A contract manufacturer runs several hundred robot arms and repairs them in its own workshop. For new arms and replacements it needs 1,000 joints a year. The product is a hollow-shaft joint actuator with a strain wave gear: one sealed unit that sits between two links, turns one against the other, and holds it when power is off.

The tool's cables pass through the middle of the joint. After a power cut the arm must know its position without homing. A dead joint stops a line, so fitters want to change failed electrical parts from the back without opening the greased gear, and they want no lubrication rounds.

The fixed link centres on a diameter of 110 mm and has 12 M4 screws on a 102 mm circle. The moving link centres on 87 mm and has 16 M4 screws on a 77 mm circle. The existing servo drives give three-phase 220 V, 5 V, and 24 V that can be halved after switching on. They are set for a ratio of 101:1.

The maker is a gear-cutting shop. It can't grind out-of-round shapes, and no dies or moulds will be paid for.

| Target | Value |
|---|---|
| Output torque, rated / peak | 133 / 194 N m |
| Top speed | 51.5 rpm |
| Continuous input power | 550 W |
| Load on the moving link | 90 kg: 900 N, with 243 N m of bending |
| Holding torque, power off | at least 133 N m |
| Diameter | at most 110 mm |
| Length over cable entries, without cables | at most 140 mm |
| Clear passage | at least 16 mm |
| Mass | at most 4 kg |
| Position error at the output | at most 1 arcminute |
| Life at rated load | 8,000 h |
| Environment | IP65, 0 to 40 °C |
| Cost to build | 900 euros |

---

**What the joint must carry**

1. The ratio of 101 sets the motor's task. Top speed is 51.5 × 101 = 5,200 rpm. I assume a gear efficiency of 75%. Rated torque then needs 133 / 101 / 0.75 = 1.76 N m at the motor, and peak torque 2.56 N m. Before the motor's own losses, an input of 550 W leaves 550 × 0.75 / 133 = 3.1 rad/s, about 30 rpm, at rated torque.

2. The output bearing sees 900 N of radial or axial force and 243 N m of bending. Bending governs.

**Everything round one hole**

3. Gear, motor, brake and encoder all sit on the joint's axis, with the passage through them. The alternative is a bought motor beside the passage. Between a 20 mm tube and a 95 mm housing bore there is room for a motor of 37 mm, whose rotor is about 20 mm across. At the magnetic shear of point 9, 17 kPa, it needs 1.76 / (2π × 0.010² × 17,000) = 0.165 m of active length. That alone breaks the 140 mm limit.

4. The user's cables turn with the moving link, while the motor shaft spins round them. A stainless tube with an 18 mm bore, fixed to the output flange, keeps them apart. It runs 0.5 mm clear of the shaft's 21 mm bore.

**Which gear turns the load**

5. The flexspline has 200 teeth and is fixed by its brim. The circular spline has 202 and drives the load: 202 / 2 = 101. Fixing the circular spline instead would give 100 with the same gears, and the drives are set for 101. The moving link's screws run through flange and circular spline into the inner bearing ring, so they clamp all three together. At about 4 kN each, friction carries 16 × 4,000 × 0.15 × 0.0385 = 370 N m.

6. The flexspline's sleeve must flex 0.3 mm at two lobes, so its wall is only 0.3 mm. Peak torque shears it with 2 × 194 / (π × 0.0603² × 0.0003) = 113 MPa. Bending comes on top, so fatigue must be tested. The sleeve cones as it flexes; the teeth are therefore relieved by 0.1 mm toward both ends.

7. The cam is screwed rigidly to the shaft, so pilots must centre it to the circular spline. Four have 0.01 mm of play on diameter, and the rear plate has 0.02 mm. The dowels between these parts only clock.

**Bending in a short length**

8. One crossed roller bearing carries the output: 44 rollers of 6 mm on an 85 mm circle. Its static equivalent load is 900 + 2 × 243 / 0.085 + 0.44 × 900 = 7.0 kN against a rating of 35 kN. Two thin ball bearings in the same 16.5 mm would stand 8 mm apart. With all 13 mm of spare length added they stand 21 mm apart and take 243 / 0.021 = 11.6 kN each, and the length limit is used up. The mounting ring is itself the outer ring, which saves a part and a fit.

**The motor inside the housing**

9. A frameless stator, 94 mm outside and 20 mm long, surrounds a rotor with 16 magnets. Rated torque needs a gap shear of 1.76 / (2π × 0.0288² × 0.020) = 17 kPa, reasonable without forced cooling. If the stator gives rated torque at its rated 3.31 A, peak torque needs 3.31 × 2.56 / 1.76 = 4.8 A; it may take 6.52 A.

10. A resin-glass band backs up the magnets' glue. At 5,200 rpm the magnets load it with about 22 MPa (414 N / 2π over 3 mm²).

11. The housing is aluminium. In steel its barrel alone (112 cm³) would add 0.58 kg and put the unit at 4.2 kg. Aluminium grows away from the stator, so the shrink fit is 0.1 mm: with the housing at 80 °C and the iron at 90 °C, about 0.045 mm remains. Bare metal that hot burns at a touch, so the housing must cool before anyone handles it. A hot-surface sign sticks to the rear cover's end; on the barrel it would add to the 110 mm.

12. The rear shaft bearing, a 6806, is held both ways and takes the wave generator's thrust, estimated at 156 N at peak. The front one, a 6808, floats on a wave spring. Its 40 mm bore passes over the 38 mm seal track.

**Holding and counting**

13. The brake acts on the motor shaft, where 133 N m becomes 1.3 N m. A 2 N m brake holds 2 × 101 = 202 N m at the output. After release the drive halves its voltage, which cuts its heat from 10 to 2.5 W beside the encoder.

14. A second encoder on the output would see the gear's wind-up, but it is left out to serve the 900 euro aim. At rated torque the sleeve's shear, 78 MPa, alone twists its 14.5 mm by 78 / 80,000 × 14.5 / 30.2 = 0.00047 rad, 1.6 arcminutes. So it must be added after all, at the cable tube's rear end, and read on two opposite sides, or the tube's sideways shift would count as turning; accuracy, room, cost and how the existing drives read it have to be worked out. One absolute encoder on the motor shaft, with a battery-backed turn counter, gives steps of 0.024 arcseconds at the output if it resolves 19 bits.

**Grease in, dust out**

15. Gear and output bearing share one greased room. Three fluororubber lip seals close it; the 38 mm one runs at π × 0.038 × 87 = 10 m/s. A nitrile seal on the slow tube closes the rear. Seven O-rings and two gland gaskets close the static joints.

16. Two M12 glands in the rear cover carry the power and signal cables. Both stay on the fixed side, so no lead of the actuator's own crosses the moving joint.

**Making 1,000 a year without dies**

- Housing, rear plate, cover and flange: turned from 6061-T6, then milled or drilled, and anodised. Earth contact faces are masked.
- Bearing rings and filling plug: 100Cr6, turned, hardened and ground.
- Circular spline: ductile iron from continuously cast tube, turned and broached. Iron tube and a broach serve the cost aim.
- Flexspline: toughened 42CrMo4 tube, turned with a plug inside the thin sleeve, then hobbed.
- Cam: 42CrMo4, turned. Its oval is milled in one clamping with its bore, since the shop can't grind it.
- Shaft: 42CrMo4, turned, milled, seal tracks hardened, journals ground in one holding.
- Rotor yoke and hubs: turned from C45. Encoder guard: phenolic laminate.
- Cable tube: stainless steel 303, turned and drilled. Two circuit boards: FR4, etched and soldered.
- Bought: stator, magnets, rollers, flexible bearing 45 × 60 × 9, ball bearings, brake, code ring, seals, glands, plugs and hot-surface sign. The backup battery and its fused holder are bought too, but not modelled.

**Assembly**

1. Shrink the stator, with its connection board, into the housing.
2. Insert spring and rotor; fit the rear plate with its bearing, then the shaft seal.
3. Fit brake hub and brake.
4. Fit the flexspline, then the filled and greased output bearing.
5. Screw the cam, with its flexible bearing, to the shaft.
6. Mesh the circular spline while the shaft turns slowly; fit flange and tube.
7. Set the encoder hub to a gauge; fit guard and board.
8. Plug in the leads and close the cover.

For service, twelve screws free the cover, once both gland nuts are loosened so that it can slide along its cables. Twelve others, sunk under its flange, still hold the rear plate, so encoder, brake and leads come out with the gear closed. With the brake out the load would drop, so the arm must rest on a support first.

**Check against the brief**

| Target | Verdict |
|---|---|
| Torque, input power | To be tested; they rest on 75% efficiency |
| 51.5 rpm | To be tested, for heat at the 38 mm seal: 10 m/s is fast for a lip in grease, so its maker must first confirm it, or the seal must change |
| 900 N, 243 N m | Met by calculation: bearing margin 5; bending adds 0.8 kN to the worst link screw, against about 4 kN of clamping |
| Holding | Met, 202 N m |
| Diameter | Met, 110 mm |
| Length | Met as drawn, 127 mm over the glands; to be checked again with the second encoder, for which 13 mm is left |
| Passage | Met, 18 mm |
| Mass | Met, 3.6 kg |
| Ratio | Met, 101 |
| Link screws and centring | Met: circles, diameters and a flat seat for the fixed link, with the ring screws' heads 0.3 mm below it |
| Position without homing | Met only with a 3.6 V backup battery outside the joint, wired in through the signal cable; the brief's list of supplies doesn't include one, so each joint comes with one in a fused holder, to be fitted beside the drive |
| Position error | Missed: 1.6 arcminutes in the sleeve alone |
| 8,000 h | Output bearing: (23 / 7.0)^(10/3) = 53 million turns, 29,000 h at 30 rpm. Gear, flexible bearing, shaft bearings, seals and grease: to be tested |
| IP65, 0 to 40 °C | To be tested |
| Repair from the back | Met for encoder, brake and leads; missed for the stator with its board and thermistor |
| No lubrication rounds | To be tested with the grease's life; there is no port |
| 900 euros | Not costed; bought parts, machining and assembly have to be priced before release. Bar and tube stock, the iron spline and the milled cam serve it; a second encoder won't |

Four screws hold the mounting ring until the fixed link's twelve M4 screws clamp it. M3 heads would stand 3 mm proud and need four pockets in the link; sinking them would leave 0.25 mm of ring beside the seal. The four are therefore M2.5, sunk in 5 mm bores, which leave (102 − 5 − 95) / 2 = 1 mm. The missing grease port saves a leak path, but spent grease means an overhaul.

The second encoder isn't in the model below yet; it must be settled before we release the joint. If a stator fails, can you swap the whole joint and overhaul it in your workshop?

design.py (build123d, millimetres) builds the pieces and their assembly, and ends with product, the parts list, where each made piece names the folder of its shop programs. Its other words: bodies: what moves as one, the first standing still; joins: how the copies of a body hold; joints: a tree, each at 0 in the pose drawn; flexible: thin and springy; couples: gears, screws, belts and cables; cables: drawn only; order: each copy with the way it comes from, and how far; show: about six seconds of the product at work; stands: false if it is held, hung or bolted down; mounted: what a wall, door or bench holds; bends: pressed aside as the other moves; part_of: the larger machine; in_place: wound, tied or threaded where it sits; carries: the load of its use; yearly: how many are made in a year; spec: the ratings, loads, sizes and flows of such a product; turn: leaves its place by turning; drives: what moves each axis; tools: tool points with their payload. Part 1 of 2:

FILE: design.py
"""Hollow-shaft strain wave joint actuator: gear size 25, ratio 101, 220 V winding, with brake.

Each round piece is built about its z axis from its front face; z runs from the load toward the cables.
"""

import math

from build123d import *


# ---------------------------------------------------------------- general sizes
BODY_D = 110
AXIS_HEIGHT = BODY_D / 2
OUTPUT_ANGLE = 145
EDGE, LEAD = 0.3, 0.5  # edge break, lead-in chamfer
PILOT_PLAY, WIDE_PILOT_PLAY, PRESS, BEARING_PRESS = 0.03, 0.08, 0.04, 0.01
GEAR_PLAY, PLATE_PLAY = 0.01, 0.02  # the five pilots from cam to circular spline: 0.012 off centre as a root sum, 0.027 at worst
PILOT_LIMIT = 0.005  # either way, on each face of these pilots; every one is gauged
CLEAR = {2.5: 2.9, 3: 3.4, 4: 4.5}  # ISO 273 medium
PITCH = {2.5: 0.45, 3: 0.5, 4: 0.7, 12: 1.5}
CORD, CORD_SEAT_DEPTH, CORD_SEAT_W = 1, 0.8, 1.4  # O-rings, squeezed 20%
DOWEL_D, DOWEL_DEPTH, DOWEL_PLAY = 3, 4.5, 0.1  # a dowel fits one part and has play in the others: it clocks, the pilots centre
SNAP_T, SNAP_W, SNAP_GAP, SNAP_GROOVE_W, SNAP_SUNK, SNAP_LIP = 1.5, 2.3, 5, 1.6, 0.6, 1  # snap rings SW 45 and SB 42

# ---------------------------------------------------------------- stations behind the output face
X_RING, X_SEAM, X_HOUSING, X_PLATE, X_COVER, X_END = 17, 35, 38.5, 85, 90, 104
X_POCKET, X_SPLINE, X_FLEX, X_WAVE, X_NOSE_SEAL, X_SHAFT = 4, 6, 7, 7.5, 8, 9
X_INNER, X_CAM_SEAT, X_BOSS, X_RACE, X_SHAFT_SEAL, X_BRIM, X_BRIM_END = 14.5, 20.5, 23, 27, 28.5, 33.5, 37
X_FRONT_BEARING, X_WALL, X_STACK, X_REAR_BEARING, X_STAR = 33, 40.5, 45, 68.5, 70
X_FLOOR, X_BRAKE, X_CLIP, X_ENCODER, X_BOARD, X_SHAFT_END, X_LID = 72, 77, 83.5, 90.7, 94, 98, 99

# ---------------------------------------------------------------- output flange and cable tube
FLANGE_D, FLANGE_W = 87, 8
LOAD_PCD, LOAD_HOLES, LOAD_THREAD_L = 77, 16, 6  # size 25 output face: 16 x M4 on 77
FLANGE_SCREWS, FLANGE_SINK_D, FLANGE_SINK = 4, 6.5, 3.3
TUBE_BORE, TUBE_FLANGE_D, TUBE_SEAM = 18, 32, 0.2
TUBE_D, TUBE_FLANGE_T = 20, 2
TUBE_PCD, TUBE_SCREWS, TUBE_SCREW_ANGLE, TUBE_SINK_D = 25, 6, 18, 5
TUBE_THREAD_L, TUBE_DRILL_L, X_TUBE_O_RING = 3.7, 4.5, 6.5  # blind threads, and an O-ring behind them
TUBE_GROOVE_D, TUBE_GROOVE_W = TUBE_D + 2 * CORD_SEAT_DEPTH, 1.5
FLANGE_BOSS_D, POCKET_D = 35, 55
OUTPUT_DOWEL_ANGLE = 45

# ---------------------------------------------------------------- lip seals: shaft, bore, width
OUTPUT_SEAL, OUTPUT_SEAL_SUNK = (84, 95, 5), 0.5
NOSE_SEAL, SHAFT_SEAL, TUBE_SEAL = (25, 32, 4), (38, 47, 5), (TUBE_D, 28, 4)

# ---------------------------------------------------------------- crossed roller bearing
MOUNT_PCD, MOUNT_HOLES, MOUNT_THREAD_L = 102, 12, 11  # size 25 fixed face: 12 x M4 on 102
RING_SCREWS, RING_SCREW_ANGLE = 4, 30
RING_SINK_D, RING_SINK, RING_THREAD_L = 5, 2.8, 9  # M2.5 heads below the link's seat, with 1 of ring left beside the seal
INNER_D = OUTPUT_SEAL[0]
RING_BORE, INNER_BORE, INNER_W = 86, 67, 18
BRIM_PILOT_D, SEAM_GAP = 108, 0.1  # a lip centres the ring on the brim, and another the brim on the housing
FLANGE_GROOVE_D, FLANGE_GROOVE_W, FLANGE_DOWEL_DEPTH = INNER_BORE + CORD, 1.6, 3.5
ROLLER_PCD, ROLLERS, ROLLER_D, ROLLER_L = 85, 44, 6, 5.8  # full complement; C 23 kN to ISO 281, C0 35 kN
RACE_DEPTH = (ROLLER_D + 0.01) * math.sin(math.radians(45))  # rollers are picked by size for a light preload; drawn with play
ROLLER_PITCH = 8.16  # degrees; the rollers close up a little, so that the last one goes in between its neighbours
RACE_RELIEF = 1.1
PLUG_D, PLUG_ANGLE, PLUG_PIN_D, PLUG_PIN_PCD, PLUG_PIN_L = 8.5, 135, 2, 71.5, 14  # a web of 1.5 is left under the raceway
PLUG_BACK, PLUG_FRONT = INNER_BORE / 2 - 1, INNER_D / 2 - 0.3  # its back stands proud in the bore, 2 clear of the flexspline

# ---------------------------------------------------------------- strain wave gear
MODULE, FLEX_TEETH, SPLINE_TEETH, PRESSURE_ANGLE, SHIFT = 0.3, 200, 202, 20, 3
RATIO = SPLINE_TEETH // (SPLINE_TEETH - FLEX_TEETH)
WAVE = MODULE * (SPLINE_TEETH - FLEX_TEETH) / 2  # radial deflection at the cam's lobes
MESH_DEPTH = 0.45  # radial engagement at the lobes
FLEX_ROOT_D = MODULE * (FLEX_TEETH + 2 * SHIFT - 2.5)
FLEX_TIP_D = MODULE * (FLEX_TEETH + 2 * SHIFT + 2)
SPLINE_ROOT_D = MODULE * (SPLINE_TEETH + 2 * SHIFT + 2.5)
SPLINE_TIP_D = FLEX_TIP_D + 2 * (WAVE - MESH_DEPTH)
TIP_RELIEF, TIP_RELIEF_H = 0.1, 0.2  # the circular spline's flanks are eased toward their tips, so that entering teeth slide in under load
SPLINE_RELIEF_D = SPLINE_TIP_D + 2 * TIP_RELIEF_H
SPLINE_W, SPLINE_PILOT_L = X_INNER - X_SPLINE, 2.5
CAM_D, FLEX_BORE, WAVE_BEARING_W = 45, 60, 9
WAVE_BALLS, WAVE_BALL_D, WAVE_BALL_PCD, WAVE_RING_T = 23, 5.5, (CAM_D + FLEX_BORE) / 2, 1.4
FLEX_WALL, FLEX_TOOTH_W, FLEX_KNEE_R, DIAPHRAGM_T, BRIM_BORE = 0.3, 10, 1.5, 0.4, 92
# The sleeve cones about its diaphragm: the wave is 0.37 at the mouth, 0.30 over the balls and 0.23 at the teeth's rear end.
# Tips and gaps therefore sink from the ball plane toward both ends; the mouth needs 0.09 to run free, the rear end 0.07.
CROWN, HOB_RUN_OUT = 0.1, 2
TOOTH_LEAD = ((0, CROWN), (X_WAVE + WAVE_BEARING_W / 2 - X_FLEX, 0), (FLEX_TOOTH_W, CROWN), (FLEX_TOOTH_W + HOB_RUN_OUT, CROWN))  # from the mouth, sunk by
CAM_SHOULDER_D, CAM_RECESS_D, CAM_BORE, CAM_WEB_T, CAM_PCD, CAM_SCREWS, CAM_THREAD_L = 47.5, 37, 26, 5, 31, 4, 6
CAM_GROOVE_D = CAM_D - 2 * SNAP_SUNK

# ---------------------------------------------------------------- motor
STATOR_D, STATOR_BORE, STACK_L, SLOTS, POLES, AIR_GAP = 94, 58, 20, 18, 16, 0.35
BACK_IRON_D, TOOTH_W, COIL_W, COIL_BORE, END_TURN = 86, 5.5, 10, 62, 3.5
LEAD_PCD, LEAD_D, LEAD_ANGLES = 67, 1, (260, 280, 300, 120, 140, 160)  # starts, then ends, of U, V, W
ANCHOR_ANGLES = (10, 55)  # dead pins that hold the board down beside the thermistor socket
THERMISTOR_D, THERMISTOR_L, THERMISTOR_ANGLE = 3, 16, -10
THERMISTOR_PCD = (COIL_W + THERMISTOR_D) / math.sin(math.pi / SLOTS)  # potted in a slot, its sleeve against both coils
STATOR_DOWEL_D, STATOR_DOWEL_L, STATOR_DOWEL_PCD, STATOR_DOWEL_ANGLE = 2, 20, 87.5, 100  # through the housing's front wall, into a hole behind a tooth
STATOR_SHRINK, YOKE_PRESS = 0.1, 0.05  # the stator keeps 0.045 with the housing at 80 C and its iron at 90 C
YOKE_D, YOKE_BORE, YOKE_LIP_D, YOKE_LIP, MAGNET_ARC = 52, 35, 54, 1, 19
GLUE_LINE, BAND_T = 0.1, 0.15  # at 5200 rpm the band alone holds the magnets, with 23 MPa
BAND_D = STATOR_BORE - 2 * AIR_GAP
MAGNET_D = BAND_D - 2 * BAND_T
FRONT_BEARING, REAR_BEARING = (40, 52, 7), (30, 42, 7)  # 6808, which passes clear over the seal's track, and 6806
BEARING_LAND, BEARING_BALL_D, BEARING_BALLS, SHIELD_T = 1.9, 3.5, 18, 0.6
SHAFT_BORE, NOSE_D, COLLAR_D, REAR_SHOULDER_D, HUB_BORE, ENCODER_BORE = 21, NOSE_SEAL[0], 43, 33, 28, 26
# The wave generator thrusts either way: 107 N at rated torque, 156 N at peak. The rear bearing is located both ways
# and takes it; the front one floats, and its spring keeps the shaft on the rear shoulder with 120 N.
SPRING_D, SPRING_BORE, SPRING_ROOM, SPRING_T, SPRING_WAVES = 51.5, 45.5, 1.5, 0.5, 4
PLATE_GROOVE_D = REAR_BEARING[1] + 2 * SNAP_SUNK

# ---------------------------------------------------------------- housing, rear plate and cover
REAR_PCD, REAR_SCREWS, PLATE_SCREW_ANGLE, COVER_SCREW_ANGLE = 105, 12, 7.5, 22.5
NOTCH_W, NOTCH_DEPTH = 5, 3
COVER_D, COVER_FLANGE_T = 99, 3
BOSS_D, BOSS_BORE, BRIM_SPIGOT_D, BRIM_SPIGOT_L, STATOR_STOP_D = 57, 41, BRIM_BORE - 0.1, 2, 90.5
REAR_PILOT_D, COVER_PILOT_L, DISH_D, PLATE_BOSS_D, PLATE_BORE = 95, 2.5, 91, 48, 38
REAR_THREAD_L, REAR_DOWEL_D, REAR_DOWEL_L, REAR_DOWEL_ANGLE = 9, 2, 10, 0
REAR_DOWEL_SUNK, COVER_DOWEL_DEPTH = 4, 1.5
GLAND_M, GLAND_PCD, POWER_ANGLE, SIGNAL_ANGLE = 12, 80, -35, 35  # M12 x 1.5 glands
SIGN_SIDE, SIGN_T, SIGN_PCD, SIGN_ANGLE = 25, 0.2, 62, 90  # hot-surface sign on the cover's end
MOTOR_PLUG_ANGLE, MOTOR_WINDOW, SENSOR_WINDOW, WINDOW_R = -80, (8, 20), (7, 10), 2
WINDOWS = ((MOTOR_PLUG_ANGLE, MOTOR_WINDOW), (SIGNAL_ANGLE, SENSOR_WINDOW))
BRAKE_PLUG_ANGLE, ENCODER_PLUG_ANGLE = 0, 90
BAY_PCD, BAY_W, BAY_ARC, BAY_DEPTH = 73, 19, 80, 2  # bays over the stator board's copper; the ribs between them take the threads

# ---------------------------------------------------------------- brake
BRAKE_D, BRAKE_L, BRAKE_BORE, BRAKE_PCD, BRAKE_SCREWS, BRAKE_SCREW_ANGLE = 70, 13, 44, 63, 3, 75
EARTH_ANGLE, BAY_ANGLE = BRAKE_SCREW_ANGLE - 360 / BRAKE_SCREWS, BRAKE_SCREW_ANGLE + 180 / BRAKE_SCREWS
BRAKE_PLATE_T, BRAKE_DISC_D, BRAKE_DISC_T, ARMATURE_T, BRAKE_GAP, BRAKE_SINK = 1.5, 57, 2.5, 2, 0.15, 3
BRAKE_COIL, BRAKE_SPACER_D, BRAKE_SPRINGS, BRAKE_SPRING_D, BRAKE_SPRING_L = (48, 56, 5), 5, 6, 4, 5
HUB_SQUARE, HUB_D, HUB_COLLAR_L = 35, 40, 2.8
KEY_W, KEY_L, KEY_SUNK, KEYWAY_DEPTH = 3, 6, 1.8, 1.4  # DIN 6885 A 3 x 3, smaller than usual on 28 because the shaft is hollow
CLIP_GROOVE_D, CLIP_GROOVE_W, CLIP_T = 26.6, 1.6, 1.5  # DIN 471 for a shaft of 28
BRAKE_SOCKET, BRAKE_PLUG_PCD = (5, 4, 3.5), 78

# ---------------------------------------------------------------- encoder and boards
CODE_D, CODE_BORE, CODE_T, CODE_DISC_T = 56, 41, 1, 1
ENCODER_HUB_D, SET_SCREW_Z, SET_SCREW_ANGLES, FLAT_DEPTH, FLAT_L = 34, 4.8, (0, 90), 0.5, 5
ENCODER_SLIDE = 0.7  # room between the hub and the shaft's step, in which the sensor's gap is set
BOARD_T, BOARD_D, BOARD_BORE, BOARD_SCREW_ANGLE, BOARD_HOLE_D = 1.6, 71, 36, 15, 2.7
GUARD_BORE, GUARD_NOTCH_W, GUARD_NOTCH_DEPTH = 58, 5.8, 1.3
STAR_D, STAR_BORE, STAR_T, LEAD_HOLE_D, THERMISTOR_HOLE_D = 90, 60, 1, 1.2, 3.3
PIN_TAIL = 0.5  # soldered pins are clipped to this; the motor socket's then end 1 above the coils
# The thermistor's copper lies on the board's rear side only: 7 or more from all 220 V parts, over the surface or through the air
SENSOR_PAD_ANGLE = 26
MOTOR_PITCH, SENSOR_PITCH, ENCODER_SOCKET_PCD = 5.08, 2, 55

# ---------------------------------------------------------------- wiring
CABLE_D, GLAND_THREAD_L, GLAND_L = 6, 8, 22
GASKET_D, GASKET_T, GASKET_SQUEEZE = 16, 1.5, 0.3
MOTOR_SOCKET, SENSOR_SOCKET, ENCODER_SOCKET = (6, 16, 8), (4.5, 6, 6), (2, 15.8, 6.1)
SOCKET_WALL, PLUG_GRIP, CRIMP_D, CRIMP_SUNK = 0.5, 3, 2, 8
LUG_T, LUG_REACH, LUG_H = 0.8, 7, 7
CONNECTOR_D, CONNECTOR_L, CABLE_ENTRY = 18, 36, 8
POWER_PLUG_AT, SIGNAL_PLUG_AT = (90, 74, CONNECTOR_D / 2), (100, 94, CONNECTOR_D / 2)
X_LOOM, X_JACKET = 90, 108  # where the cores run round the brake, and where they leave their jacket

# ---------------------------------------------------------------- fasteners: thread and length
CAP_SCREWS = {"Flange": (3, 16), "Ring": (2.5, 25), "Plate": (2.5, 10), "Cover": (2.5, 16),
              "Cam": (2.5, 10), "Brake": (3, 16), "Board": (2.5, 10), "Earth": (3, 6)}
# Brake and earth screws are class 8.8, tightened to 1.1 N m (2 kN); their 5 and 4.6 of thread in aluminium strip at 5.3 and 4.8 kN
TUBE_SCREW_L, TUBE_SCREW_HEAD = 5, 4.7  # ISO 7046 M2.5
WASHER_BORE, WASHER_D, WASHER_T, WASHER_GAP = 3.1, 5.6, 1, 0.4  # DIN 7980 M3 under the brake screws; screws without a washer take threadlocker
EARTH_WASHER = (3.2, 6, 0.6)  # DIN 6798 A, pressed down and without its teeth
SET_SCREW_L, OUTPUT_DOWEL_L, RING_DOWEL_L = 4, 16, 12

# ---------------------------------------------------------------- ratings at the output: N m, N, rpm
RATED_TORQUE, PEAK_TORQUE, RATED_MOMENT, RATED_FORCE, TOP_RPM = 133, 194, 243, 900, 51.5

# ---------------------------------------------------------------- stations that follow from the sizes
X_CAM, X_PLATE_BOSS = (x - SNAP_GROOVE_W - SNAP_LIP for x in (X_WAVE, X_REAR_BEARING))
X_SPRING, X_REAR_STOP = X_FRONT_BEARING - SPRING_ROOM, X_REAR_BEARING + REAR_BEARING[2]
X_SPIGOT = X_BRIM_END - BRIM_SPIGOT_L
X_KEY = (X_REAR_STOP + X_CLIP) / 2
X_GLAND = X_END + GASKET_T - GASKET_SQUEEZE
X_BRAKE_DISC = X_BRAKE + BRAKE_PLATE_T
X_ARMATURE = X_BRAKE_DISC + BRAKE_DISC_T
X_MAGNET_BODY = X_ARMATURE + ARMATURE_T + BRAKE_GAP
X_BRAKE_END = X_BRAKE + BRAKE_L
X_BRAKE_PLUG = (X_MAGNET_BODY + X_BRAKE_END) / 2
X_ENCODER_PLUG = X_BOARD + BOARD_T + ENCODER_SOCKET[0] / 2
X_SOCKETS = X_STAR + STAR_T
X_MOTOR_PLUG, X_SENSOR_PLUG = (X_SOCKETS + socket[2] + PLUG_GRIP for socket in (MOTOR_SOCKET, SENSOR_SOCKET))
ENCODER_PLUG_PCD = ENCODER_SOCKET_PCD + 2 * (ENCODER_SOCKET[2] + PLUG_GRIP)


# ---------------------------------------------------------------- hole patterns
def polar(d, angle):
    return d / 2 * math.cos(math.radians(angle)), d / 2 * math.sin(math.radians(angle))


def spaced(count, start=0):
    return [start + 360 * k / count for k in range(count)]


def bolt_circle(d, count, start=0):
    return [polar(d, angle) for angle in spaced(count, start)]


def centred(count, pitch):
    return [(k - (count - 1) / 2) * pitch for k in range(count)]


def pin_row(d, angle, count, pitch):
    """A row that is tangent to the circle d at that angle."""
    return [tuple(Vector(d / 2, aside).rotate(Axis.Z, angle))[:2] for aside in centred(count, pitch)]


LOAD_AT = bolt_circle(LOAD_PCD, LOAD_HOLES, 180 / LOAD_HOLES)
FLANGE_SCREW_AT = bolt_circle(LOAD_PCD, FLANGE_SCREWS)
OUTPUT_DOWEL_AT = bolt_circle(LOAD_PCD, 2, OUTPUT_DOWEL_ANGLE)
TUBE_SCREW_AT = bolt_circle(TUBE_PCD, TUBE_SCREWS, TUBE_SCREW_ANGLE)
PLUG_PIN_AT = [polar(PLUG_PIN_PCD, PLUG_ANGLE)]
MOUNT_AT = bolt_circle(MOUNT_PCD, MOUNT_HOLES, 180 / MOUNT_HOLES)
RING_SCREW_AT = bolt_circle(MOUNT_PCD, RING_SCREWS, RING_SCREW_ANGLE)
RING_DOWEL_AT = bolt_circle(MOUNT_PCD, 2)
CAM_SCREW_AT = bolt_circle(CAM_PCD, CAM_SCREWS, 180 / CAM_SCREWS)
PLATE_SCREW_AT = bolt_circle(REAR_PCD, REAR_SCREWS, PLATE_SCREW_ANGLE)
COVER_SCREW_AT = bolt_circle(REAR_PCD, REAR_SCREWS, COVER_SCREW_ANGLE)
REAR_DOWEL_AT = [polar(REAR_PCD, REAR_DOWEL_ANGLE)]
BRAKE_SCREW_AT = bolt_circle(BRAKE_PCD, BRAKE_SCREWS, BRAKE_SCREW_ANGLE)
BRAKE_SPRING_AT = bolt_circle(BRAKE_PCD, BRAKE_SPRINGS)
BOARD_SCREW_AT = bolt_circle(BRAKE_PCD, BRAKE_SCREWS, BOARD_SCREW_ANGLE)
GLAND_AT = [polar(GLAND_PCD, angle) for angle in (POWER_ANGLE, SIGNAL_ANGLE)]
EARTH_AT = [polar(GLAND_PCD, EARTH_ANGLE)]
LEAD_AT = [polar(LEAD_PCD, angle) for angle in LEAD_ANGLES]
ANCHOR_AT = [polar(LEAD_PCD, angle) for angle in ANCHOR_ANGLES]
THERMISTOR_AT = [polar(THERMISTOR_PCD, THERMISTOR_ANGLE)]
SENSOR_PAD_AT = [polar(GLAND_PCD + 2 * out, SENSOR_PAD_ANGLE) for out in centred(2, SENSOR_PITCH)]
STATOR_DOWEL_AT = [polar(STATOR_DOWEL_PCD, STATOR_DOWEL_ANGLE)]
MOTOR_PIN_AT = pin_row(GLAND_PCD, MOTOR_PLUG_ANGLE, 3, MOTOR_PITCH)
SENSOR_PIN_AT = pin_row(GLAND_PCD, SIGNAL_ANGLE, 2, SENSOR_PITCH)


# ---------------------------------------------------------------- turned sections
# A section is (outside, inside), each from front to rear, with corners (diameter, station, chamfer, radius).
def turned(outside, inside):
    """The section with all four values at each corner, measured from its own front face."""
    front = outside[0][1]
    return tuple([(d, x - front, *(*edge, 0, 0)[:2]) for d, x, *edge in side] for side in (outside, inside))


def race(d, way):
    """A 90 degree raceway in the diameter d, with a grinding relief at its root; way is 1 outward, -1 inward."""
    root, half = ROLLER_PCD + way * 2 * RACE_DEPTH, RACE_RELIEF / 2
    flank = [(d, abs(root - d) / 2), (root - way * RACE_RELIEF, half), (root, half)]
    return [(c, X_RACE - w) for c, w in flank] + [(c, X_RACE + w) for c, w in reversed(flank)]


X_FLANGE_BOSS = X_NOSE_SEAL + NOSE_SEAL[2]
FLANGE = turned(
    [(FLANGE_D, 0, LEAD), (FLANGE_D, FLANGE_W, EDGE), (INNER_D, FLANGE_W, EDGE), (INNER_D, X_SPLINE),
     (POCKET_D, X_SPLINE), (POCKET_D, X_POCKET), (FLANGE_BOSS_D, X_POCKET), (FLANGE_BOSS_D, X_FLANGE_BOSS, EDGE)],
    [(TUBE_FLANGE_D, 0, EDGE), (TUBE_FLANGE_D, TUBE_FLANGE_T), (TUBE_D, TUBE_FLANGE_T, EDGE), (TUBE_D, X_NOSE_SEAL),
     (NOSE_SEAL[1], X_NOSE_SEAL), (NOSE_SEAL[1], X_FLANGE_BOSS, LEAD)])

TUBE = turned(
    [(TUBE_FLANGE_D - TUBE_SEAM, 0, EDGE), (TUBE_FLANGE_D - TUBE_SEAM, TUBE_FLANGE_T, EDGE),
     (TUBE_D - PILOT_PLAY, TUBE_FLANGE_T), (TUBE_D - PILOT_PLAY, X_END, EDGE)],
    [(TUBE_BORE, 0, LEAD), (TUBE_BORE, X_END, EDGE)])

SPLINE = turned(
    [(INNER_D - WIDE_PILOT_PLAY, X_SPLINE, EDGE), (INNER_D - WIDE_PILOT_PLAY, X_INNER, EDGE),
     (INNER_BORE - GEAR_PLAY, X_INNER), (INNER_BORE - GEAR_PLAY, X_INNER + SPLINE_PILOT_L, EDGE)],
    [(SPLINE_TIP_D, X_SPLINE), (SPLINE_TIP_D, X_INNER + SPLINE_PILOT_L, LEAD)])

INNER_SEAT_D = INNER_BORE + 2 * CORD_SEAT_W
INNER_RING = turned(
    [(INNER_D, X_INNER, LEAD), *race(INNER_D, -1), (INNER_D, X_INNER + INNER_W, EDGE)],
    [(INNER_SEAT_D, X_INNER), (INNER_SEAT_D, X_INNER + CORD_SEAT_DEPTH), (INNER_BORE, X_INNER + CORD_SEAT_DEPTH, EDGE),
     (INNER_BORE, X_INNER + INNER_W, LEAD)])

X_SEAL_STOP = X_RING + OUTPUT_SEAL_SUNK + OUTPUT_SEAL[2]
RING_SEAT_D = BRIM_BORE + 2 * CORD + 0.4
MOUNTING_RING = turned(
    [(BODY_D, X_RING, LEAD), (BODY_D, X_SEAM - SEAM_GAP, 0.2)],
    [(OUTPUT_SEAL[1], X_RING, EDGE), (OUTPUT_SEAL[1], X_SEAL_STOP, 0, 0.5), (RING_BORE, X_SEAL_STOP, EDGE), *race(RING_BORE, 1),
     (RING_BORE, X_BRIM - CORD_SEAT_DEPTH, EDGE), (RING_SEAT_D, X_BRIM - CORD_SEAT_DEPTH), (RING_SEAT_D, X_BRIM),
     (BRIM_PILOT_D, X_BRIM), (BRIM_PILOT_D, X_SEAM - SEAM_GAP, EDGE)])

SLEEVE_D, X_TOOTH_END = FLEX_BORE + 2 * FLEX_WALL, X_FLEX + FLEX_TOOTH_W
BRIM_SEAT_D = BRIM_BORE + 2 * CORD_SEAT_W
FLEXSPLINE = turned(
    [(FLEX_TIP_D - 2 * CROWN, X_FLEX, EDGE), *[(FLEX_TIP_D - 2 * sunk, X_FLEX + z) for z, sunk in TOOTH_LEAD[1:3]],
     (SLEEVE_D, X_TOOTH_END + HOB_RUN_OUT), (SLEEVE_D, X_BRIM, 0, FLEX_KNEE_R),
     (BRIM_PILOT_D - GEAR_PLAY, X_BRIM, EDGE), (BRIM_PILOT_D - GEAR_PLAY, X_SEAM), (BODY_D, X_SEAM, EDGE), (BODY_D, X_HOUSING - SEAM_GAP, 0.2)],
    [(FLEX_BORE, X_FLEX, 0.2), (FLEX_BORE, X_BRIM + DIAPHRAGM_T, 0, FLEX_KNEE_R + FLEX_WALL), (BRIM_BORE, X_BRIM + DIAPHRAGM_T, 0, 0.8),
     (BRIM_BORE, X_BRIM_END - CORD_SEAT_DEPTH, EDGE), (BRIM_SEAT_D, X_BRIM_END - CORD_SEAT_DEPTH), (BRIM_SEAT_D, X_BRIM_END),
     (BRIM_PILOT_D, X_BRIM_END), (BRIM_PILOT_D, X_HOUSING - SEAM_GAP, EDGE)])

X_CAM_WEB, OVAL_L = X_CAM_SEAT - CAM_WEB_T, X_WAVE + WAVE_BEARING_W - X_CAM
CAM = turned(
    [(CAM_SHOULDER_D, X_CAM), (CAM_SHOULDER_D, X_CAM_SEAT, EDGE)],
    [(CAM_RECESS_D, X_CAM, EDGE), (CAM_RECESS_D, X_CAM_WEB, 0, 0.5), (CAM_BORE, X_CAM_WEB, EDGE), (CAM_BORE, X_CAM_SEAT, LEAD)])

REAR_SEAT_D = REAR_PILOT_D + 2 * CORD_SEAT_W
HOUSING = turned(
    [(BOSS_D, X_BOSS, 1), (BOSS_D, X_SPIGOT, 0, 2), (BRIM_SPIGOT_D, X_SPIGOT, EDGE), (BRIM_SPIGOT_D, X_BRIM_END),
     (BRIM_PILOT_D - GEAR_PLAY, X_BRIM_END, EDGE), (BRIM_PILOT_D - GEAR_PLAY, X_HOUSING), (BODY_D, X_HOUSING, EDGE), (BODY_D, X_PLATE, EDGE)],
    [(SHAFT_SEAL[1], X_BOSS, LEAD), (SHAFT_SEAL[1], X_SHAFT_SEAL), (BOSS_BORE, X_SHAFT_SEAL), (BOSS_BORE, X_SPRING, EDGE),
     (FRONT_BEARING[1], X_SPRING), (FRONT_BEARING[1], X_WALL, LEAD), (STATOR_STOP_D, X_WALL, 0, 0.4), (STATOR_STOP_D, X_STACK, EDGE),
     (STATOR_D, X_STACK), (STATOR_D, X_STACK + STACK_L), (REAR_PILOT_D, X_STACK + STACK_L + 1.5),
     (REAR_PILOT_D, X_PLATE - CORD_SEAT_DEPTH, EDGE), (REAR_SEAT_D, X_PLATE - CORD_SEAT_DEPTH), (REAR_SEAT_D, X_PLATE)])

X_YOKE, X_YOKE_END, X_COLLAR = X_STACK - YOKE_LIP, X_STACK + STACK_L, X_FRONT_BEARING + FRONT_BEARING[2]
FRONT_SEAT_D, REAR_JOURNAL_D = FRONT_BEARING[0] + BEARING_PRESS, REAR_BEARING[0] + BEARING_PRESS
SHAFT = turned(
    [(NOSE_D - PILOT_PLAY, X_SHAFT, LEAD), (NOSE_D - PILOT_PLAY, X_CAM_WEB), (CAM_BORE - GEAR_PLAY, X_CAM_WEB, 0.2), (CAM_BORE - GEAR_PLAY, X_CAM_SEAT),
     (SHAFT_SEAL[0], X_CAM_SEAT, 1), (SHAFT_SEAL[0], X_FRONT_BEARING - LEAD), (FRONT_SEAT_D, X_FRONT_BEARING - LEAD, LEAD), (FRONT_SEAT_D, X_COLLAR),
     (COLLAR_D, X_COLLAR), (COLLAR_D, X_YOKE), (YOKE_BORE + YOKE_PRESS, X_YOKE), (YOKE_BORE + YOKE_PRESS, X_YOKE_END, LEAD),
     (REAR_SHOULDER_D, X_YOKE_END), (REAR_SHOULDER_D, X_REAR_BEARING), (REAR_JOURNAL_D, X_REAR_BEARING), (REAR_JOURNAL_D, X_REAR_STOP - 0.2, EDGE),
     (HUB_BORE - PILOT_PLAY, X_REAR_STOP - 0.2), (HUB_BORE - PILOT_PLAY, X_ENCODER - ENCODER_SLIDE, EDGE),
     (ENCODER_BORE - PILOT_PLAY, X_ENCODER - ENCODER_SLIDE), (ENCODER_BORE - PILOT_PLAY, X_SHAFT_END, EDGE)],
    [(SHAFT_BORE, X_SHAFT, EDGE), (SHAFT_BORE, X_SHAFT_END, EDGE)])

YOKE = turned(
    [(YOKE_LIP_D, X_YOKE, EDGE), (YOKE_LIP_D, X_STACK), (YOKE_D, X_STACK), (YOKE_D, X_YOKE_END, EDGE)],
    [(YOKE_BORE, X_YOKE, LEAD), (YOKE_BORE, X_YOKE_END, LEAD)])

X_PLATE_END, PLATE_PILOT_D, COVER_PILOT_D = X_COVER + COVER_PILOT_L, REAR_PILOT_D - PLATE_PLAY, REAR_PILOT_D - WIDE_PILOT_PLAY
REAR_PLATE = turned(
    [(PLATE_BOSS_D, X_PLATE_BOSS, LEAD), (PLATE_BOSS_D, X_FLOOR, 0, 1), (PLATE_PILOT_D, X_FLOOR, LEAD),
     (PLATE_PILOT_D, X_PLATE), (BODY_D, X_PLATE, EDGE), (BODY_D, X_COVER, EDGE),
     (COVER_PILOT_D, X_COVER), (COVER_PILOT_D, X_PLATE_END, EDGE)],
    [(REAR_BEARING[1], X_PLATE_BOSS, EDGE), (REAR_BEARING[1], X_REAR_STOP), (PLATE_BORE, X_REAR_STOP),
     (PLATE_BORE, X_BRAKE, EDGE), (DISH_D, X_BRAKE, 0, 0.5), (DISH_D, X_PLATE_END, EDGE)])

BRAKE_HUB = turned(
    [(REAR_SHOULDER_D, X_REAR_STOP, EDGE), (REAR_SHOULDER_D, X_REAR_STOP + HUB_COLLAR_L), (HUB_D, X_REAR_STOP + HUB_COLLAR_L, EDGE), (HUB_D, X_CLIP, LEAD)],
    [(HUB_BORE, X_REAR_STOP, EDGE), (HUB_BORE, X_CLIP, EDGE)])

X_CODE = X_ENCODER + CODE_DISC_T
CODE_PILOT_D = CODE_BORE - 0.1
ENCODER_HUB = turned(
    [(CODE_D, X_ENCODER, EDGE), (CODE_D, X_CODE), (CODE_PILOT_D, X_CODE), (CODE_PILOT_D, X_CODE + CODE_T, EDGE),
     (ENCODER_HUB_D, X_CODE + CODE_T), (ENCODER_HUB_D, X_SHAFT_END + 0.5, EDGE)],
    [(ENCODER_BORE, X_ENCODER, EDGE), (ENCODER_BORE, X_SHAFT_END + 0.5, EDGE)])

GUARD = turned([(BOARD_D, X_BRAKE_END, EDGE), (BOARD_D, X_BOARD)], [(GUARD_BORE, X_BRAKE_END, EDGE), (GUARD_BORE, X_BOARD)])

X_COVER_STEP, X_TUBE_SEAL = X_COVER + COVER_FLANGE_T, X_END - TUBE_SEAL[2]
COVER = turned(
    [(BODY_D, X_COVER, EDGE), (BODY_D, X_COVER_STEP, EDGE), (COVER_D, X_COVER_STEP), (COVER_D, X_END, LEAD)],
    [(REAR_SEAT_D, X_COVER), (REAR_SEAT_D, X_COVER + CORD_SEAT_DEPTH), (REAR_PILOT_D, X_COVER + CORD_SEAT_DEPTH, EDGE),
     (REAR_PILOT_D, X_LID, 0, 0.5), (TUBE_D + 2, X_LID), (TUBE_D + 2, X_TUBE_SEAL), (TUBE_SEAL[1], X_TUBE_SEAL), (TUBE_SEAL[1], X_END, LEAD)])


# ---------------------------------------------------------------- shared features
def half_section(outside, inside):
    """The sketch that a turned piece is revolved from."""
    corners = outside + inside[::-1]
    with BuildSketch(Plane.XZ) as sketch:
        Polygon(*[(d / 2, z) for d, z, _, _ in corners], align=None)
        for d, z, bevel, radius in corners:
            if bevel or radius:
                corner = sketch.vertices().sort_by_distance((d / 2, z, 0))[0]
                chamfer(corner, bevel) if bevel else fillet(corner, radius)
    return sketch.sketch


def ring_section(bore, d, width, edge=0):
    return half_section(*turned([(d, 0, edge), (d, width, edge)], [(bore, 0), (bore, width)]))


def groove(bore, d, start, width):
    """A ring-shaped groove between two diameters; the width is signed."""
    with BuildSketch(Plane.XY.offset(start)) as sketch:
        Circle(d / 2)
        Circle(bore / 2, mode=Mode.SUBTRACT)
    extrude(sketch.sketch, amount=width, mode=Mode.SUBTRACT)


def holes(places, d, start, end):
    """Axial holes from one z to another."""
    with Locations(*[(x, y, (start + end) / 2) for x, y in places]):
        Cylinder(d / 2, abs(end - start), mode=Mode.SUBTRACT)


def mouths(places, d):
    """Chamfers on the holes of the front face."""
    with Locations(*places):
        Cone(d / 2 + EDGE, d / 2, EDGE, align=ON_FACE, mode=Mode.SUBTRACT)


def blind_holes(places, d, face, depth, drill_d, drill_depth):
    """Tapped or reamed holes in the face at that z, with the drilled hole and its point below; depths are signed."""
    way = math.copysign(1, depth)
    point = drill_d / 2 / math.tan(math.radians(70))
    with BuildSketch(Plane.XZ) as sketch:
        Polygon((0, 0), (d / 2, 0), (d / 2, depth), (drill_d / 2, depth), (drill_d / 2, drill_depth), (0, drill_depth + way * point), align=None)
    tool = revolve(sketch.sketch, Axis.Z, mode=Mode.PRIVATE)
    with Locations(*[(x, y, face) for x, y in places]):
        add(tool, mode=Mode.SUBTRACT)


def tapped_holes(places, m, face, depth):
    blind_holes(places, m, face, depth, m - PITCH[m], depth + math.copysign(3 * PITCH[m], depth))


def dowel_holes(places, d, face, depth):
    blind_holes(places, d, face, depth, d - 0.2, depth + math.copysign(0.6, depth))


def slip_holes(places, d, face, depth):
    """Flat-bottomed holes that pass over the free ends of dowels."""
    holes(places, d + DOWEL_PLAY, face, face + depth)


def gear_outline(teeth, inner_d, outer_d, start=0, relief_d=0):
    """Corners of the involute teeth of an outer gear, or of the gaps of an inner one; these flare inside relief_d."""
    alpha = math.radians(PRESSURE_ANGLE)

    def half_angle(d):
        slope = math.acos(MODULE * teeth * math.cos(alpha) / d)
        at_pitch = (math.pi / 2 + 2 * SHIFT * math.tan(alpha)) / teeth
        flare = TIP_RELIEF / TIP_RELIEF_H * max(relief_d - d, 0) / d
        return math.degrees(at_pitch + math.tan(alpha) - alpha - math.tan(slope) + slope + flare)

    levels = [d for d in (inner_d, relief_d, outer_d) if d]
    flanks = [(d, side) for side in (-1, 1) for d in levels[::-side]]  # chords, within 0.01 of the involute
    return [polar(d, angle + side * half_angle(d)) for angle in spaced(teeth, start) for d, side in flanks]


ON_FACE = (Align.CENTER, Align.CENTER, Align.MIN)


# ---------------------------------------------------------------- made pieces: output side
def make_output_flange():
    with BuildPart() as flange:
        revolve(half_section(*FLANGE), Axis.Z)
        groove(FLANGE_GROOVE_D - FLANGE_GROOVE_W, FLANGE_GROOVE_D + FLANGE_GROOVE_W, X_SPLINE, -CORD_SEAT_DEPTH)
        groove(TUBE_BORE, TUBE_GROOVE_D, X_TUBE_O_RING - TUBE_GROOVE_W / 2, TUBE_GROOVE_W)
        holes(LOAD_AT, CLEAR[4], 0, X_SPLINE)
        mouths(LOAD_AT, CLEAR[4])
        holes(FLANGE_SCREW_AT, CLEAR[3], 0, X_SPLINE)
        holes(FLANGE_SCREW_AT, FLANGE_SINK_D, 0, FLANGE_SINK)
        blind_holes(TUBE_SCREW_AT, 2.5, TUBE_FLANGE_T, TUBE_THREAD_L, 2.5 - PITCH[2.5], TUBE_DRILL_L)
        slip_holes(OUTPUT_DOWEL_AT, DOWEL_D, X_SPLINE, -FLANGE_DOWEL_DEPTH)
    return flange.part


def make_cable_tube():
    """Turns with the output and keeps the user's cables off the motor shaft."""
    with BuildPart() as tube:
        revolve(half_section(*TUBE), Axis.Z)
        holes(TUBE_SCREW_AT, CLEAR[2.5], 0, TUBE_FLANGE_T)
        with Locations(*TUBE_SCREW_AT):
            Cone(TUBE_SINK_D / 2, 1, TUBE_SINK_D / 2 - 1, align=ON_FACE, mode=Mode.SUBTRACT)
    return tube.part


def make_circular_spline():
    with BuildPart() as spline:
        revolve(half_section(*SPLINE), Axis.Z)
        holes(LOAD_AT, CLEAR[4], 0, SPLINE_W)
        holes(FLANGE_SCREW_AT, CLEAR[3], 0, SPLINE_W)
        slip_holes(OUTPUT_DOWEL_AT, DOWEL_D, 0, SPLINE_W)
        with BuildSketch():
            Polygon(*gear_outline(SPLINE_TEETH, SPLINE_TIP_D - MODULE / 3, SPLINE_ROOT_D, -OUTPUT_ANGLE, SPLINE_RELIEF_D), align=None)
        extrude(amount=SPLINE_W + SPLINE_PILOT_L, mode=Mode.SUBTRACT)
    return spline.part


def make_inner_ring():
    with BuildPart() as ring:
        revolve(half_section(*INNER_RING), Axis.Z)
        tapped_holes(LOAD_AT, 4, 0, LOAD_THREAD_L)
        tapped_holes(FLANGE_SCREW_AT, 3, 0, LOAD_THREAD_L)
        dowel_holes(OUTPUT_DOWEL_AT, DOWEL_D, 0, DOWEL_DEPTH)
        with BuildSketch(Plane(origin=(0, 0, X_RACE - X_INNER), z_dir=(*polar(2, PLUG_ANGLE), 0))):
            Circle(PLUG_D / 2)
        extrude(amount=INNER_D, mode=Mode.SUBTRACT)
        dowel_holes(PLUG_PIN_AT, PLUG_PIN_D - BEARING_PRESS, INNER_W, -PLUG_PIN_L)  # blind, so that the O-ring's seat stays whole
    return ring.part


def make_filling_plug():
    """Lies along x from its back; its share of the raceway is flush with the ring's, and the two stay a pair."""
    # Ground from its dowel hole to within 0.007 over the raceway, then lapped flush in its ring on a slip pin
    with BuildPart() as plug:
        with BuildSketch(Plane.YZ):
            Circle((PLUG_D - BEARING_PRESS) / 2)
        extrude(amount=PLUG_FRONT - PLUG_BACK)
        chamfer(plug.edges().filter_by(GeomType.CIRCLE), EDGE)
        with BuildSketch(Plane.YZ.offset(-PLUG_BACK)):
            Polygon(*[(d / 2, x - X_RACE) for d, x in race(ROLLER_PCD, -1)], align=None)
        revolve(axis=Axis((-PLUG_BACK, 0, 0), (0, 0, 1)), mode=Mode.SUBTRACT)
        holes([(PLUG_PIN_PCD / 2 - PLUG_BACK, 0)], PLUG_PIN_D, -PLUG_D, PLUG_D)
    return plug.part


# ---------------------------------------------------------------- made pieces: fixed side
def make_mounting_ring():
    """Also the outer ring of the crossed roller bearing."""
    width = X_BRIM - X_RING
    with BuildPart() as ring:
        revolve(half_section(*MOUNTING_RING), Axis.Z)
        holes(MOUNT_AT, CLEAR[4], 0, width)
        mouths(MOUNT_AT, CLEAR[4])
        holes(RING_SCREW_AT, CLEAR[2.5], 0, width)
        holes(RING_SCREW_AT, RING_SINK_D, 0, RING_SINK)
        slip_holes(RING_DOWEL_AT, DOWEL_D, width, -DOWEL_DEPTH)
    return ring.part


def make_flexspline():
    # The wave generator springs it out by WAVE at two places; drawn round, as it leaves the hob
    gap_corners = gear_outline(FLEX_TEETH, FLEX_ROOT_D, FLEX_TIP_D + MODULE / 3, -180 / FLEX_TEETH)[2:6]
    with BuildPart() as gap:
        for (start, sunk), (end, sunk_at_end) in zip(TOOTH_LEAD, TOOTH_LEAD[1:]):
            with BuildSketch(Plane.XY.offset(start)), Locations((-sunk, 0)):
                Polygon(*gap_corners, align=None)
            feed = Vector(sunk - sunk_at_end, 0, end - start)
            extrude(amount=feed.length, dir=feed.normalized())
    with BuildPart() as flexspline:
        revolve(half_section(*FLEXSPLINE), Axis.Z)
        for places, d in ((MOUNT_AT, CLEAR[4]), (RING_SCREW_AT, CLEAR[2.5]), (RING_DOWEL_AT, DOWEL_D + DOWEL_PLAY)):
            holes(places, d, X_BRIM - X_FLEX, X_BRIM_END - X_FLEX)
        with PolarLocations(0, FLEX_TEETH, 180 / FLEX_TEETH):
            add(gap.part, mode=Mode.SUBTRACT)
    return flexspline.part


def make_motor_housing():
    front, rear = X_BRIM_END - X_BOSS, X_PLATE - X_BOSS
    with BuildPart() as housing:
        revolve(half_section(*HOUSING), Axis.Z)
        tapped_holes(MOUNT_AT, 4, front, MOUNT_THREAD_L)
        tapped_holes(RING_SCREW_AT, 2.5, front, RING_THREAD_L)
        dowel_holes(RING_DOWEL_AT, DOWEL_D, front, DOWEL_DEPTH)
        tapped_holes(PLATE_SCREW_AT + COVER_SCREW_AT, 2.5, rear, -REAR_THREAD_L)
        dowel_holes(REAR_DOWEL_AT, REAR_DOWEL_D, rear, -REAR_DOWEL_SUNK)
        holes(STATOR_DOWEL_AT, STATOR_DOWEL_D - BEARING_PRESS, X_SPIGOT - X_BOSS, X_WALL - X_BOSS)
    return housing.part


def make_rear_plate():
    """Locates the rear bearing between a shoulder and a snap ring, and is dished into the housing to take the brake."""
    floor, brake, front, rear = (x - X_PLATE_BOSS for x in (X_FLOOR, X_BRAKE, X_PLATE, X_COVER))
    with BuildPart() as plate:
        revolve(half_section(*REAR_PLATE), Axis.Z)
        groove(PLATE_BORE, PLATE_GROOVE_D, SNAP_LIP, SNAP_GROOVE_W)
        with BuildSketch(Plane.XY.offset(rear)):
            with PolarLocations((REAR_PCD + NOTCH_W) / 2, REAR_SCREWS, PLATE_SCREW_ANGLE):
                SlotCenterToCenter(NOTCH_W, NOTCH_W)
        extrude(amount=-NOTCH_DEPTH, mode=Mode.SUBTRACT)
        with BuildSketch(Plane.XY.offset(floor)):
            with BuildLine(mode=Mode.PRIVATE):
                middle = CenterArc((0, 0), BAY_PCD / 2, -BAY_ARC / 2, BAY_ARC)
            with PolarLocations(0, BRAKE_SCREWS, BAY_ANGLE):
                SlotArc(middle, BAY_W)
        extrude(amount=BAY_DEPTH, mode=Mode.SUBTRACT)
        with BuildSketch(Plane.XY.offset(floor)):
            for angle, size in WINDOWS:
                with PolarLocations(GLAND_PCD / 2, 1, angle):
                    RectangleRounded(*size, WINDOW_R)
        extrude(amount=brake - floor, mode=Mode.SUBTRACT)
        holes(PLATE_SCREW_AT + COVER_SCREW_AT, CLEAR[2.5], front, rear)
        slip_holes(REAR_DOWEL_AT, REAR_DOWEL_D, front, rear - front)
        holes(BRAKE_SCREW_AT + EARTH_AT, 3, floor, brake)
    return plate.part


def make_rear_cover():
    with BuildPart() as cover:
        revolve(half_section(*COVER), Axis.Z)
        holes(COVER_SCREW_AT, CLEAR[2.5], 0, COVER_FLANGE_T)
        slip_holes(REAR_DOWEL_AT, REAR_DOWEL_D, 0, COVER_DOWEL_DEPTH)
        holes(GLAND_AT, GLAND_M, X_LID - X_COVER, X_END - X_COVER)
    return cover.part


def make_stator_board():
    with BuildPart() as board:
        revolve(ring_section(STAR_BORE, STAR_D, STAR_T), Axis.Z)
        holes(LEAD_AT + ANCHOR_AT + MOTOR_PIN_AT, LEAD_HOLE_D, 0, STAR_T)
        holes(THERMISTOR_AT, THERMISTOR_HOLE_D, 0, STAR_T)
    return board.part


def make_encoder_guard():
    """Carries the encoder board, keeps the brake's heat from it, and walls the code disc in against lining dust and loose cores."""
    with BuildPart() as guard:
        revolve(half_section(*GUARD), Axis.Z)
        with BuildSketch():  # the heads of the brake screws centre and clock it
            with PolarLocations(BRAKE_PCD / 2, BRAKE_SCREWS, BRAKE_SCREW_ANGLE):
                Rectangle(BOARD_D - GUARD_BORE, GUARD_NOTCH_W)
        extrude(amount=GUARD_NOTCH_DEPTH, mode=Mode.SUBTRACT)
        with BuildSketch():  # the board screws pass in slots that are open to the bore, where a web would crack
            with PolarLocations(GUARD_BORE / 2, BRAKE_SCREWS, BOARD_SCREW_ANGLE):
                SlotCenterToCenter(BRAKE_PCD - GUARD_BORE, BOARD_HOLE_D)
        extrude(amount=X_BOARD - X_BRAKE_END, mode=Mode.SUBTRACT)
    return guard.part


def make_encoder_board():
    with BuildPart() as board:
        revolve(ring_section(BOARD_BORE, BOARD_D, BOARD_T), Axis.Z)
        holes(BOARD_SCREW_AT, BOARD_HOLE_D, 0, BOARD_T)
    return board.part


# ---------------------------------------------------------------- made pieces: motor shaft
def make_motor_shaft():
    with BuildPart() as shaft:
        revolve(half_section(*SHAFT), Axis.Z)
        groove(CLIP_GROOVE_D, COLLAR_D, X_CLIP - X_SHAFT, CLIP_GROOVE_W)
        with BuildSketch(Plane.YZ.offset(HUB_BORE / 2 - KEY_SUNK)):
            with Locations((0, X_KEY - X_SHAFT)):
                SlotOverall(KEY_L, KEY_W, rotation=90)
        extrude(amount=KEY_W, mode=Mode.SUBTRACT)
        with BuildSketch(Plane.XY.offset(X_SHAFT_END - X_SHAFT)):
            for angle in SET_SCREW_ANGLES:
                with PolarLocations(ENCODER_BORE / 2, 1, angle):
                    Rectangle(2 * FLAT_DEPTH, ENCODER_BORE / 2)
        extrude(amount=-FLAT_L, mode=Mode.SUBTRACT)
        tapped_holes(CAM_SCREW_AT, 2.5, X_CAM_SEAT - X_SHAFT, CAM_THREAD_L)
    return shaft.part


def make_wave_cam():
    # Oval and bore are finished in one clamping on the mill, in steel toughened to 30 HRC, instead of cam-ground
    with BuildPart() as cam:
        revolve(half_section(*CAM), Axis.Z)
        with BuildSketch():
            Circle(CAM_SHOULDER_D)
            Ellipse(CAM_D / 2 + WAVE, CAM_D / 2 - WAVE, mode=Mode.SUBTRACT)
        extrude(amount=OVAL_L, mode=Mode.SUBTRACT)
        chamfer(cam.edges().filter_by(GeomType.ELLIPSE).sort_by(Axis.Z)[0], EDGE)
        groove(CAM_GROOVE_D, CAM_SHOULDER_D, SNAP_LIP, SNAP_GROOVE_W)
        holes(CAM_SCREW_AT, CLEAR[2.5], X_CAM_WEB - X_CAM, X_CAM_SEAT - X_CAM)
    return cam.part


def make_rotor_yoke():
    with BuildPart() as yoke:
        revolve(half_section(*YOKE), Axis.Z)
    return yoke.part

def make_brake_hub():
    with BuildPart() as hub:
        revolve(half_section(*BRAKE_HUB), Axis.Z)
        with BuildSketch():
            Rectangle(HUB_SQUARE, HUB_SQUARE, rotation=45)
            with Locations((HUB_BORE / 2, 0)):
                Rectangle(2 * KEYWAY_DEPTH, KEY_W, mode=Mode.SUBTRACT)
        extrude(amount=X_CLIP - X_FLOOR, mode=Mode.INTERSECT)
    return hub.part


def make_encoder_hub():
    """Its steel disc is the code ring's back iron, and screens the sensors from the brake's field."""
    with BuildPart() as hub:
        revolve(half_section(*ENCODER_HUB), Axis.Z)
        for angle in SET_SCREW_ANGLES:
            with BuildSketch(Plane(origin=(0, 0, SET_SCREW_Z), z_dir=(*polar(2, angle), 0))):
                Circle(3 / 2)
            extrude(amount=ENCODER_HUB_D, mode=Mode.SUBTRACT)
    return hub.part


# ---------------------------------------------------------------- bought: motor, gear and bearings
def make_stator():
    with BuildPart() as stator:
        revolve(ring_section(BACK_IRON_D, STATOR_D + STATOR_SHRINK, STACK_L, LEAD), Axis.Z)
        with BuildSketch():
            with PolarLocations((STATOR_BORE + BACK_IRON_D) / 4, SLOTS):
                Rectangle((BACK_IRON_D - STATOR_BORE) / 2 + 1, TOOTH_W)
            with PolarLocations(STATOR_BORE / 2, SLOTS):
                Rectangle(3, COIL_W - 2)
            Circle(STATOR_BORE / 2, mode=Mode.SUBTRACT)
        extrude(amount=STACK_L)
        holes(STATOR_DOWEL_AT, STATOR_DOWEL_D + DOWEL_PLAY, 0, STACK_L)
    return stator.part


def make_winding():
    """Eighteen tooth coils, their ring of crossovers, six terminal pins and two anchor pins."""
    with BuildPart() as coil:
        with BuildSketch(Plane.YZ.offset(COIL_BORE / 2)):
            with Locations((0, STACK_L / 2)):
                RectangleRounded(COIL_W, STACK_L + 2 * END_TURN, END_TURN)
                Rectangle(TOOTH_W, STACK_L, mode=Mode.SUBTRACT)
        extrude(amount=(BACK_IRON_D - COIL_BORE) / 2 - 1)
    with BuildPart() as winding:
        with PolarLocations(0, SLOTS):
            add(coil.part)
        with BuildSketch(Plane.XY.offset(X_STAR - X_STACK)):
            Circle(LEAD_PCD / 2 + 1.5)
            Circle(LEAD_PCD / 2 - 1.5, mode=Mode.SUBTRACT)
        extrude(amount=-2.5)
        with Locations(*[(x, y, X_STAR - X_STACK) for x, y in LEAD_AT + ANCHOR_AT]):
            Cylinder(LEAD_D / 2, STAR_T + PIN_TAIL, align=ON_FACE)
    return winding.part


def make_magnet():
    with BuildPart() as magnet:
        section = turned(*[[(d, 0, EDGE), (d, STACK_L, EDGE)] for d in (MAGNET_D, YOKE_D + 2 * GLUE_LINE)])
        revolve(half_section(*section), Axis.Z, MAGNET_ARC)
    return magnet.part


def make_wave_bearing_inner():
    """Inner ring, balls and cage, sprung to the cam's oval."""
    ball_r = WAVE_BALL_PCD / 2
    with BuildPart() as bearing:
        with BuildSketch():
            Ellipse(CAM_D / 2 + WAVE_RING_T + WAVE, CAM_D / 2 + WAVE_RING_T - WAVE)
            Ellipse((CAM_D - PRESS / 2) / 2 + WAVE, (CAM_D - PRESS / 2) / 2 - WAVE, mode=Mode.SUBTRACT)
        extrude(amount=WAVE_BEARING_W)
        with BuildSketch(Plane.XY.offset(WAVE_BEARING_W / 2 + 1)):
            Circle(ball_r + 0.8)
            Circle(ball_r - 0.8, mode=Mode.SUBTRACT)
        extrude(amount=2.5)
        with Locations(*[(*polar(2 * (ball_r + WAVE * math.cos(math.radians(2 * a))), a), WAVE_BEARING_W / 2) for a in spaced(WAVE_BALLS)]):
            Sphere(WAVE_BALL_D / 2)
    return bearing.part


def make_wave_bearing_outer():
    """Stands with the flexspline, while the balls roll the oval round in it."""
    with BuildPart() as ring:
        revolve(ring_section(FLEX_BORE - 2 * WAVE_RING_T, FLEX_BORE, WAVE_BEARING_W, LEAD), Axis.Z)
        with Locations((0, 0, WAVE_BEARING_W / 2)):
            Torus(WAVE_BALL_PCD / 2, WAVE_BALL_D / 2, mode=Mode.SUBTRACT)
    return ring.part


def make_bearing_inner(bore, d, width):
    """The inner ring with its balls."""
    land = bore + 2 * BEARING_LAND
    with BuildPart() as ring:
        revolve(half_section(*turned([(land, 0), (land, width)], [(bore, 0, EDGE), (bore, width, EDGE)])), Axis.Z)
        with Locations(*[(x, y, width / 2) for x, y in bolt_circle((bore + d) / 2, BEARING_BALLS, 180 / BEARING_BALLS)]):
            Sphere(BEARING_BALL_D / 2)
    return ring.part


def make_bearing_outer(bore, d, width):
    """The grooved outer ring with its two shields."""
    land, shield = d - 2 * BEARING_LAND, bore + 2 * BEARING_LAND + 0.2
    inside = [(land, 0), (land, EDGE), (shield, EDGE), (shield, SHIELD_T), (land, SHIELD_T)]
    with BuildPart() as ring:
        revolve(half_section(*turned([(d, 0, EDGE), (d, width, EDGE)], inside + [(c, width - z) for c, z in reversed(inside)])), Axis.Z)
        with Locations((0, 0, width / 2)):
            Torus((bore + d) / 4, BEARING_BALL_D / 2, mode=Mode.SUBTRACT)
    return ring.part


def make_wave_spring():
    rise = (SPRING_ROOM + 0.2 - SPRING_T) / 2
    with BuildPart() as spring:
        rims = [Edge.make_spline([Vector(*polar(d, a), rise * (1 + math.cos(math.radians(SPRING_WAVES * a)))) for a in spaced(48)], periodic=True)
                for d in (SPRING_BORE, SPRING_D)]
        extrude(Face.make_surface_from_curves(*rims), SPRING_T, dir=(0, 0, 1))
    return spring.part


def make_ring(bore, d, width, edge=0):
    with BuildPart() as ring:
        revolve(ring_section(bore, d, width, edge), Axis.Z)
    return ring.part


def make_split_ring(bore, d, width, gap):
    with BuildPart() as ring:
        with BuildSketch():
            Circle(d / 2)
            Circle(bore / 2, mode=Mode.SUBTRACT)
            Rectangle(d, gap, align=(Align.MIN, Align.CENTER), mode=Mode.SUBTRACT)
        extrude(amount=width)
    return ring.part


# ---------------------------------------------------------------- bought: brake
def make_brake_plate():
    """The counter plate with its three spacer sleeves."""
    with BuildPart() as plate:
        revolve(ring_section(BRAKE_BORE, BRAKE_D, BRAKE_PLATE_T), Axis.Z)
        with Locations(*BRAKE_SCREW_AT):
            Cylinder(BRAKE_SPACER_D / 2, X_MAGNET_BODY - X_BRAKE, align=ON_FACE)
        holes(BRAKE_SCREW_AT, CLEAR[3], 0, BRAKE_L)
    return plate.part


def make_brake_disc():
    with BuildPart() as disc:
        with BuildSketch():
            Circle(BRAKE_DISC_D / 2)
            RectangleRounded(HUB_SQUARE + 0.1, HUB_SQUARE + 0.1, 6, rotation=45, mode=Mode.SUBTRACT)
        extrude(amount=BRAKE_DISC_T)
    return disc.part


def make_brake_armature():
    with BuildPart() as armature:
        revolve(ring_section(BRAKE_BORE, BRAKE_D, ARMATURE_T), Axis.Z)
        holes(BRAKE_SCREW_AT, BRAKE_SPACER_D + 0.1, 0, ARMATURE_T)
    return armature.part


def make_brake_plug(tight=PRESS):
    with BuildPart() as plug:
        Box(BRAKE_SOCKET[0] + tight, BRAKE_SOCKET[1] + PLUG_GRIP, BRAKE_SOCKET[2] + tight, align=(Align.CENTER, Align.MAX, Align.CENTER))
        chamfer(plug.edges().filter_by(Axis.Y).group_by(Axis.Z)[-1], 1)
    return plug.part
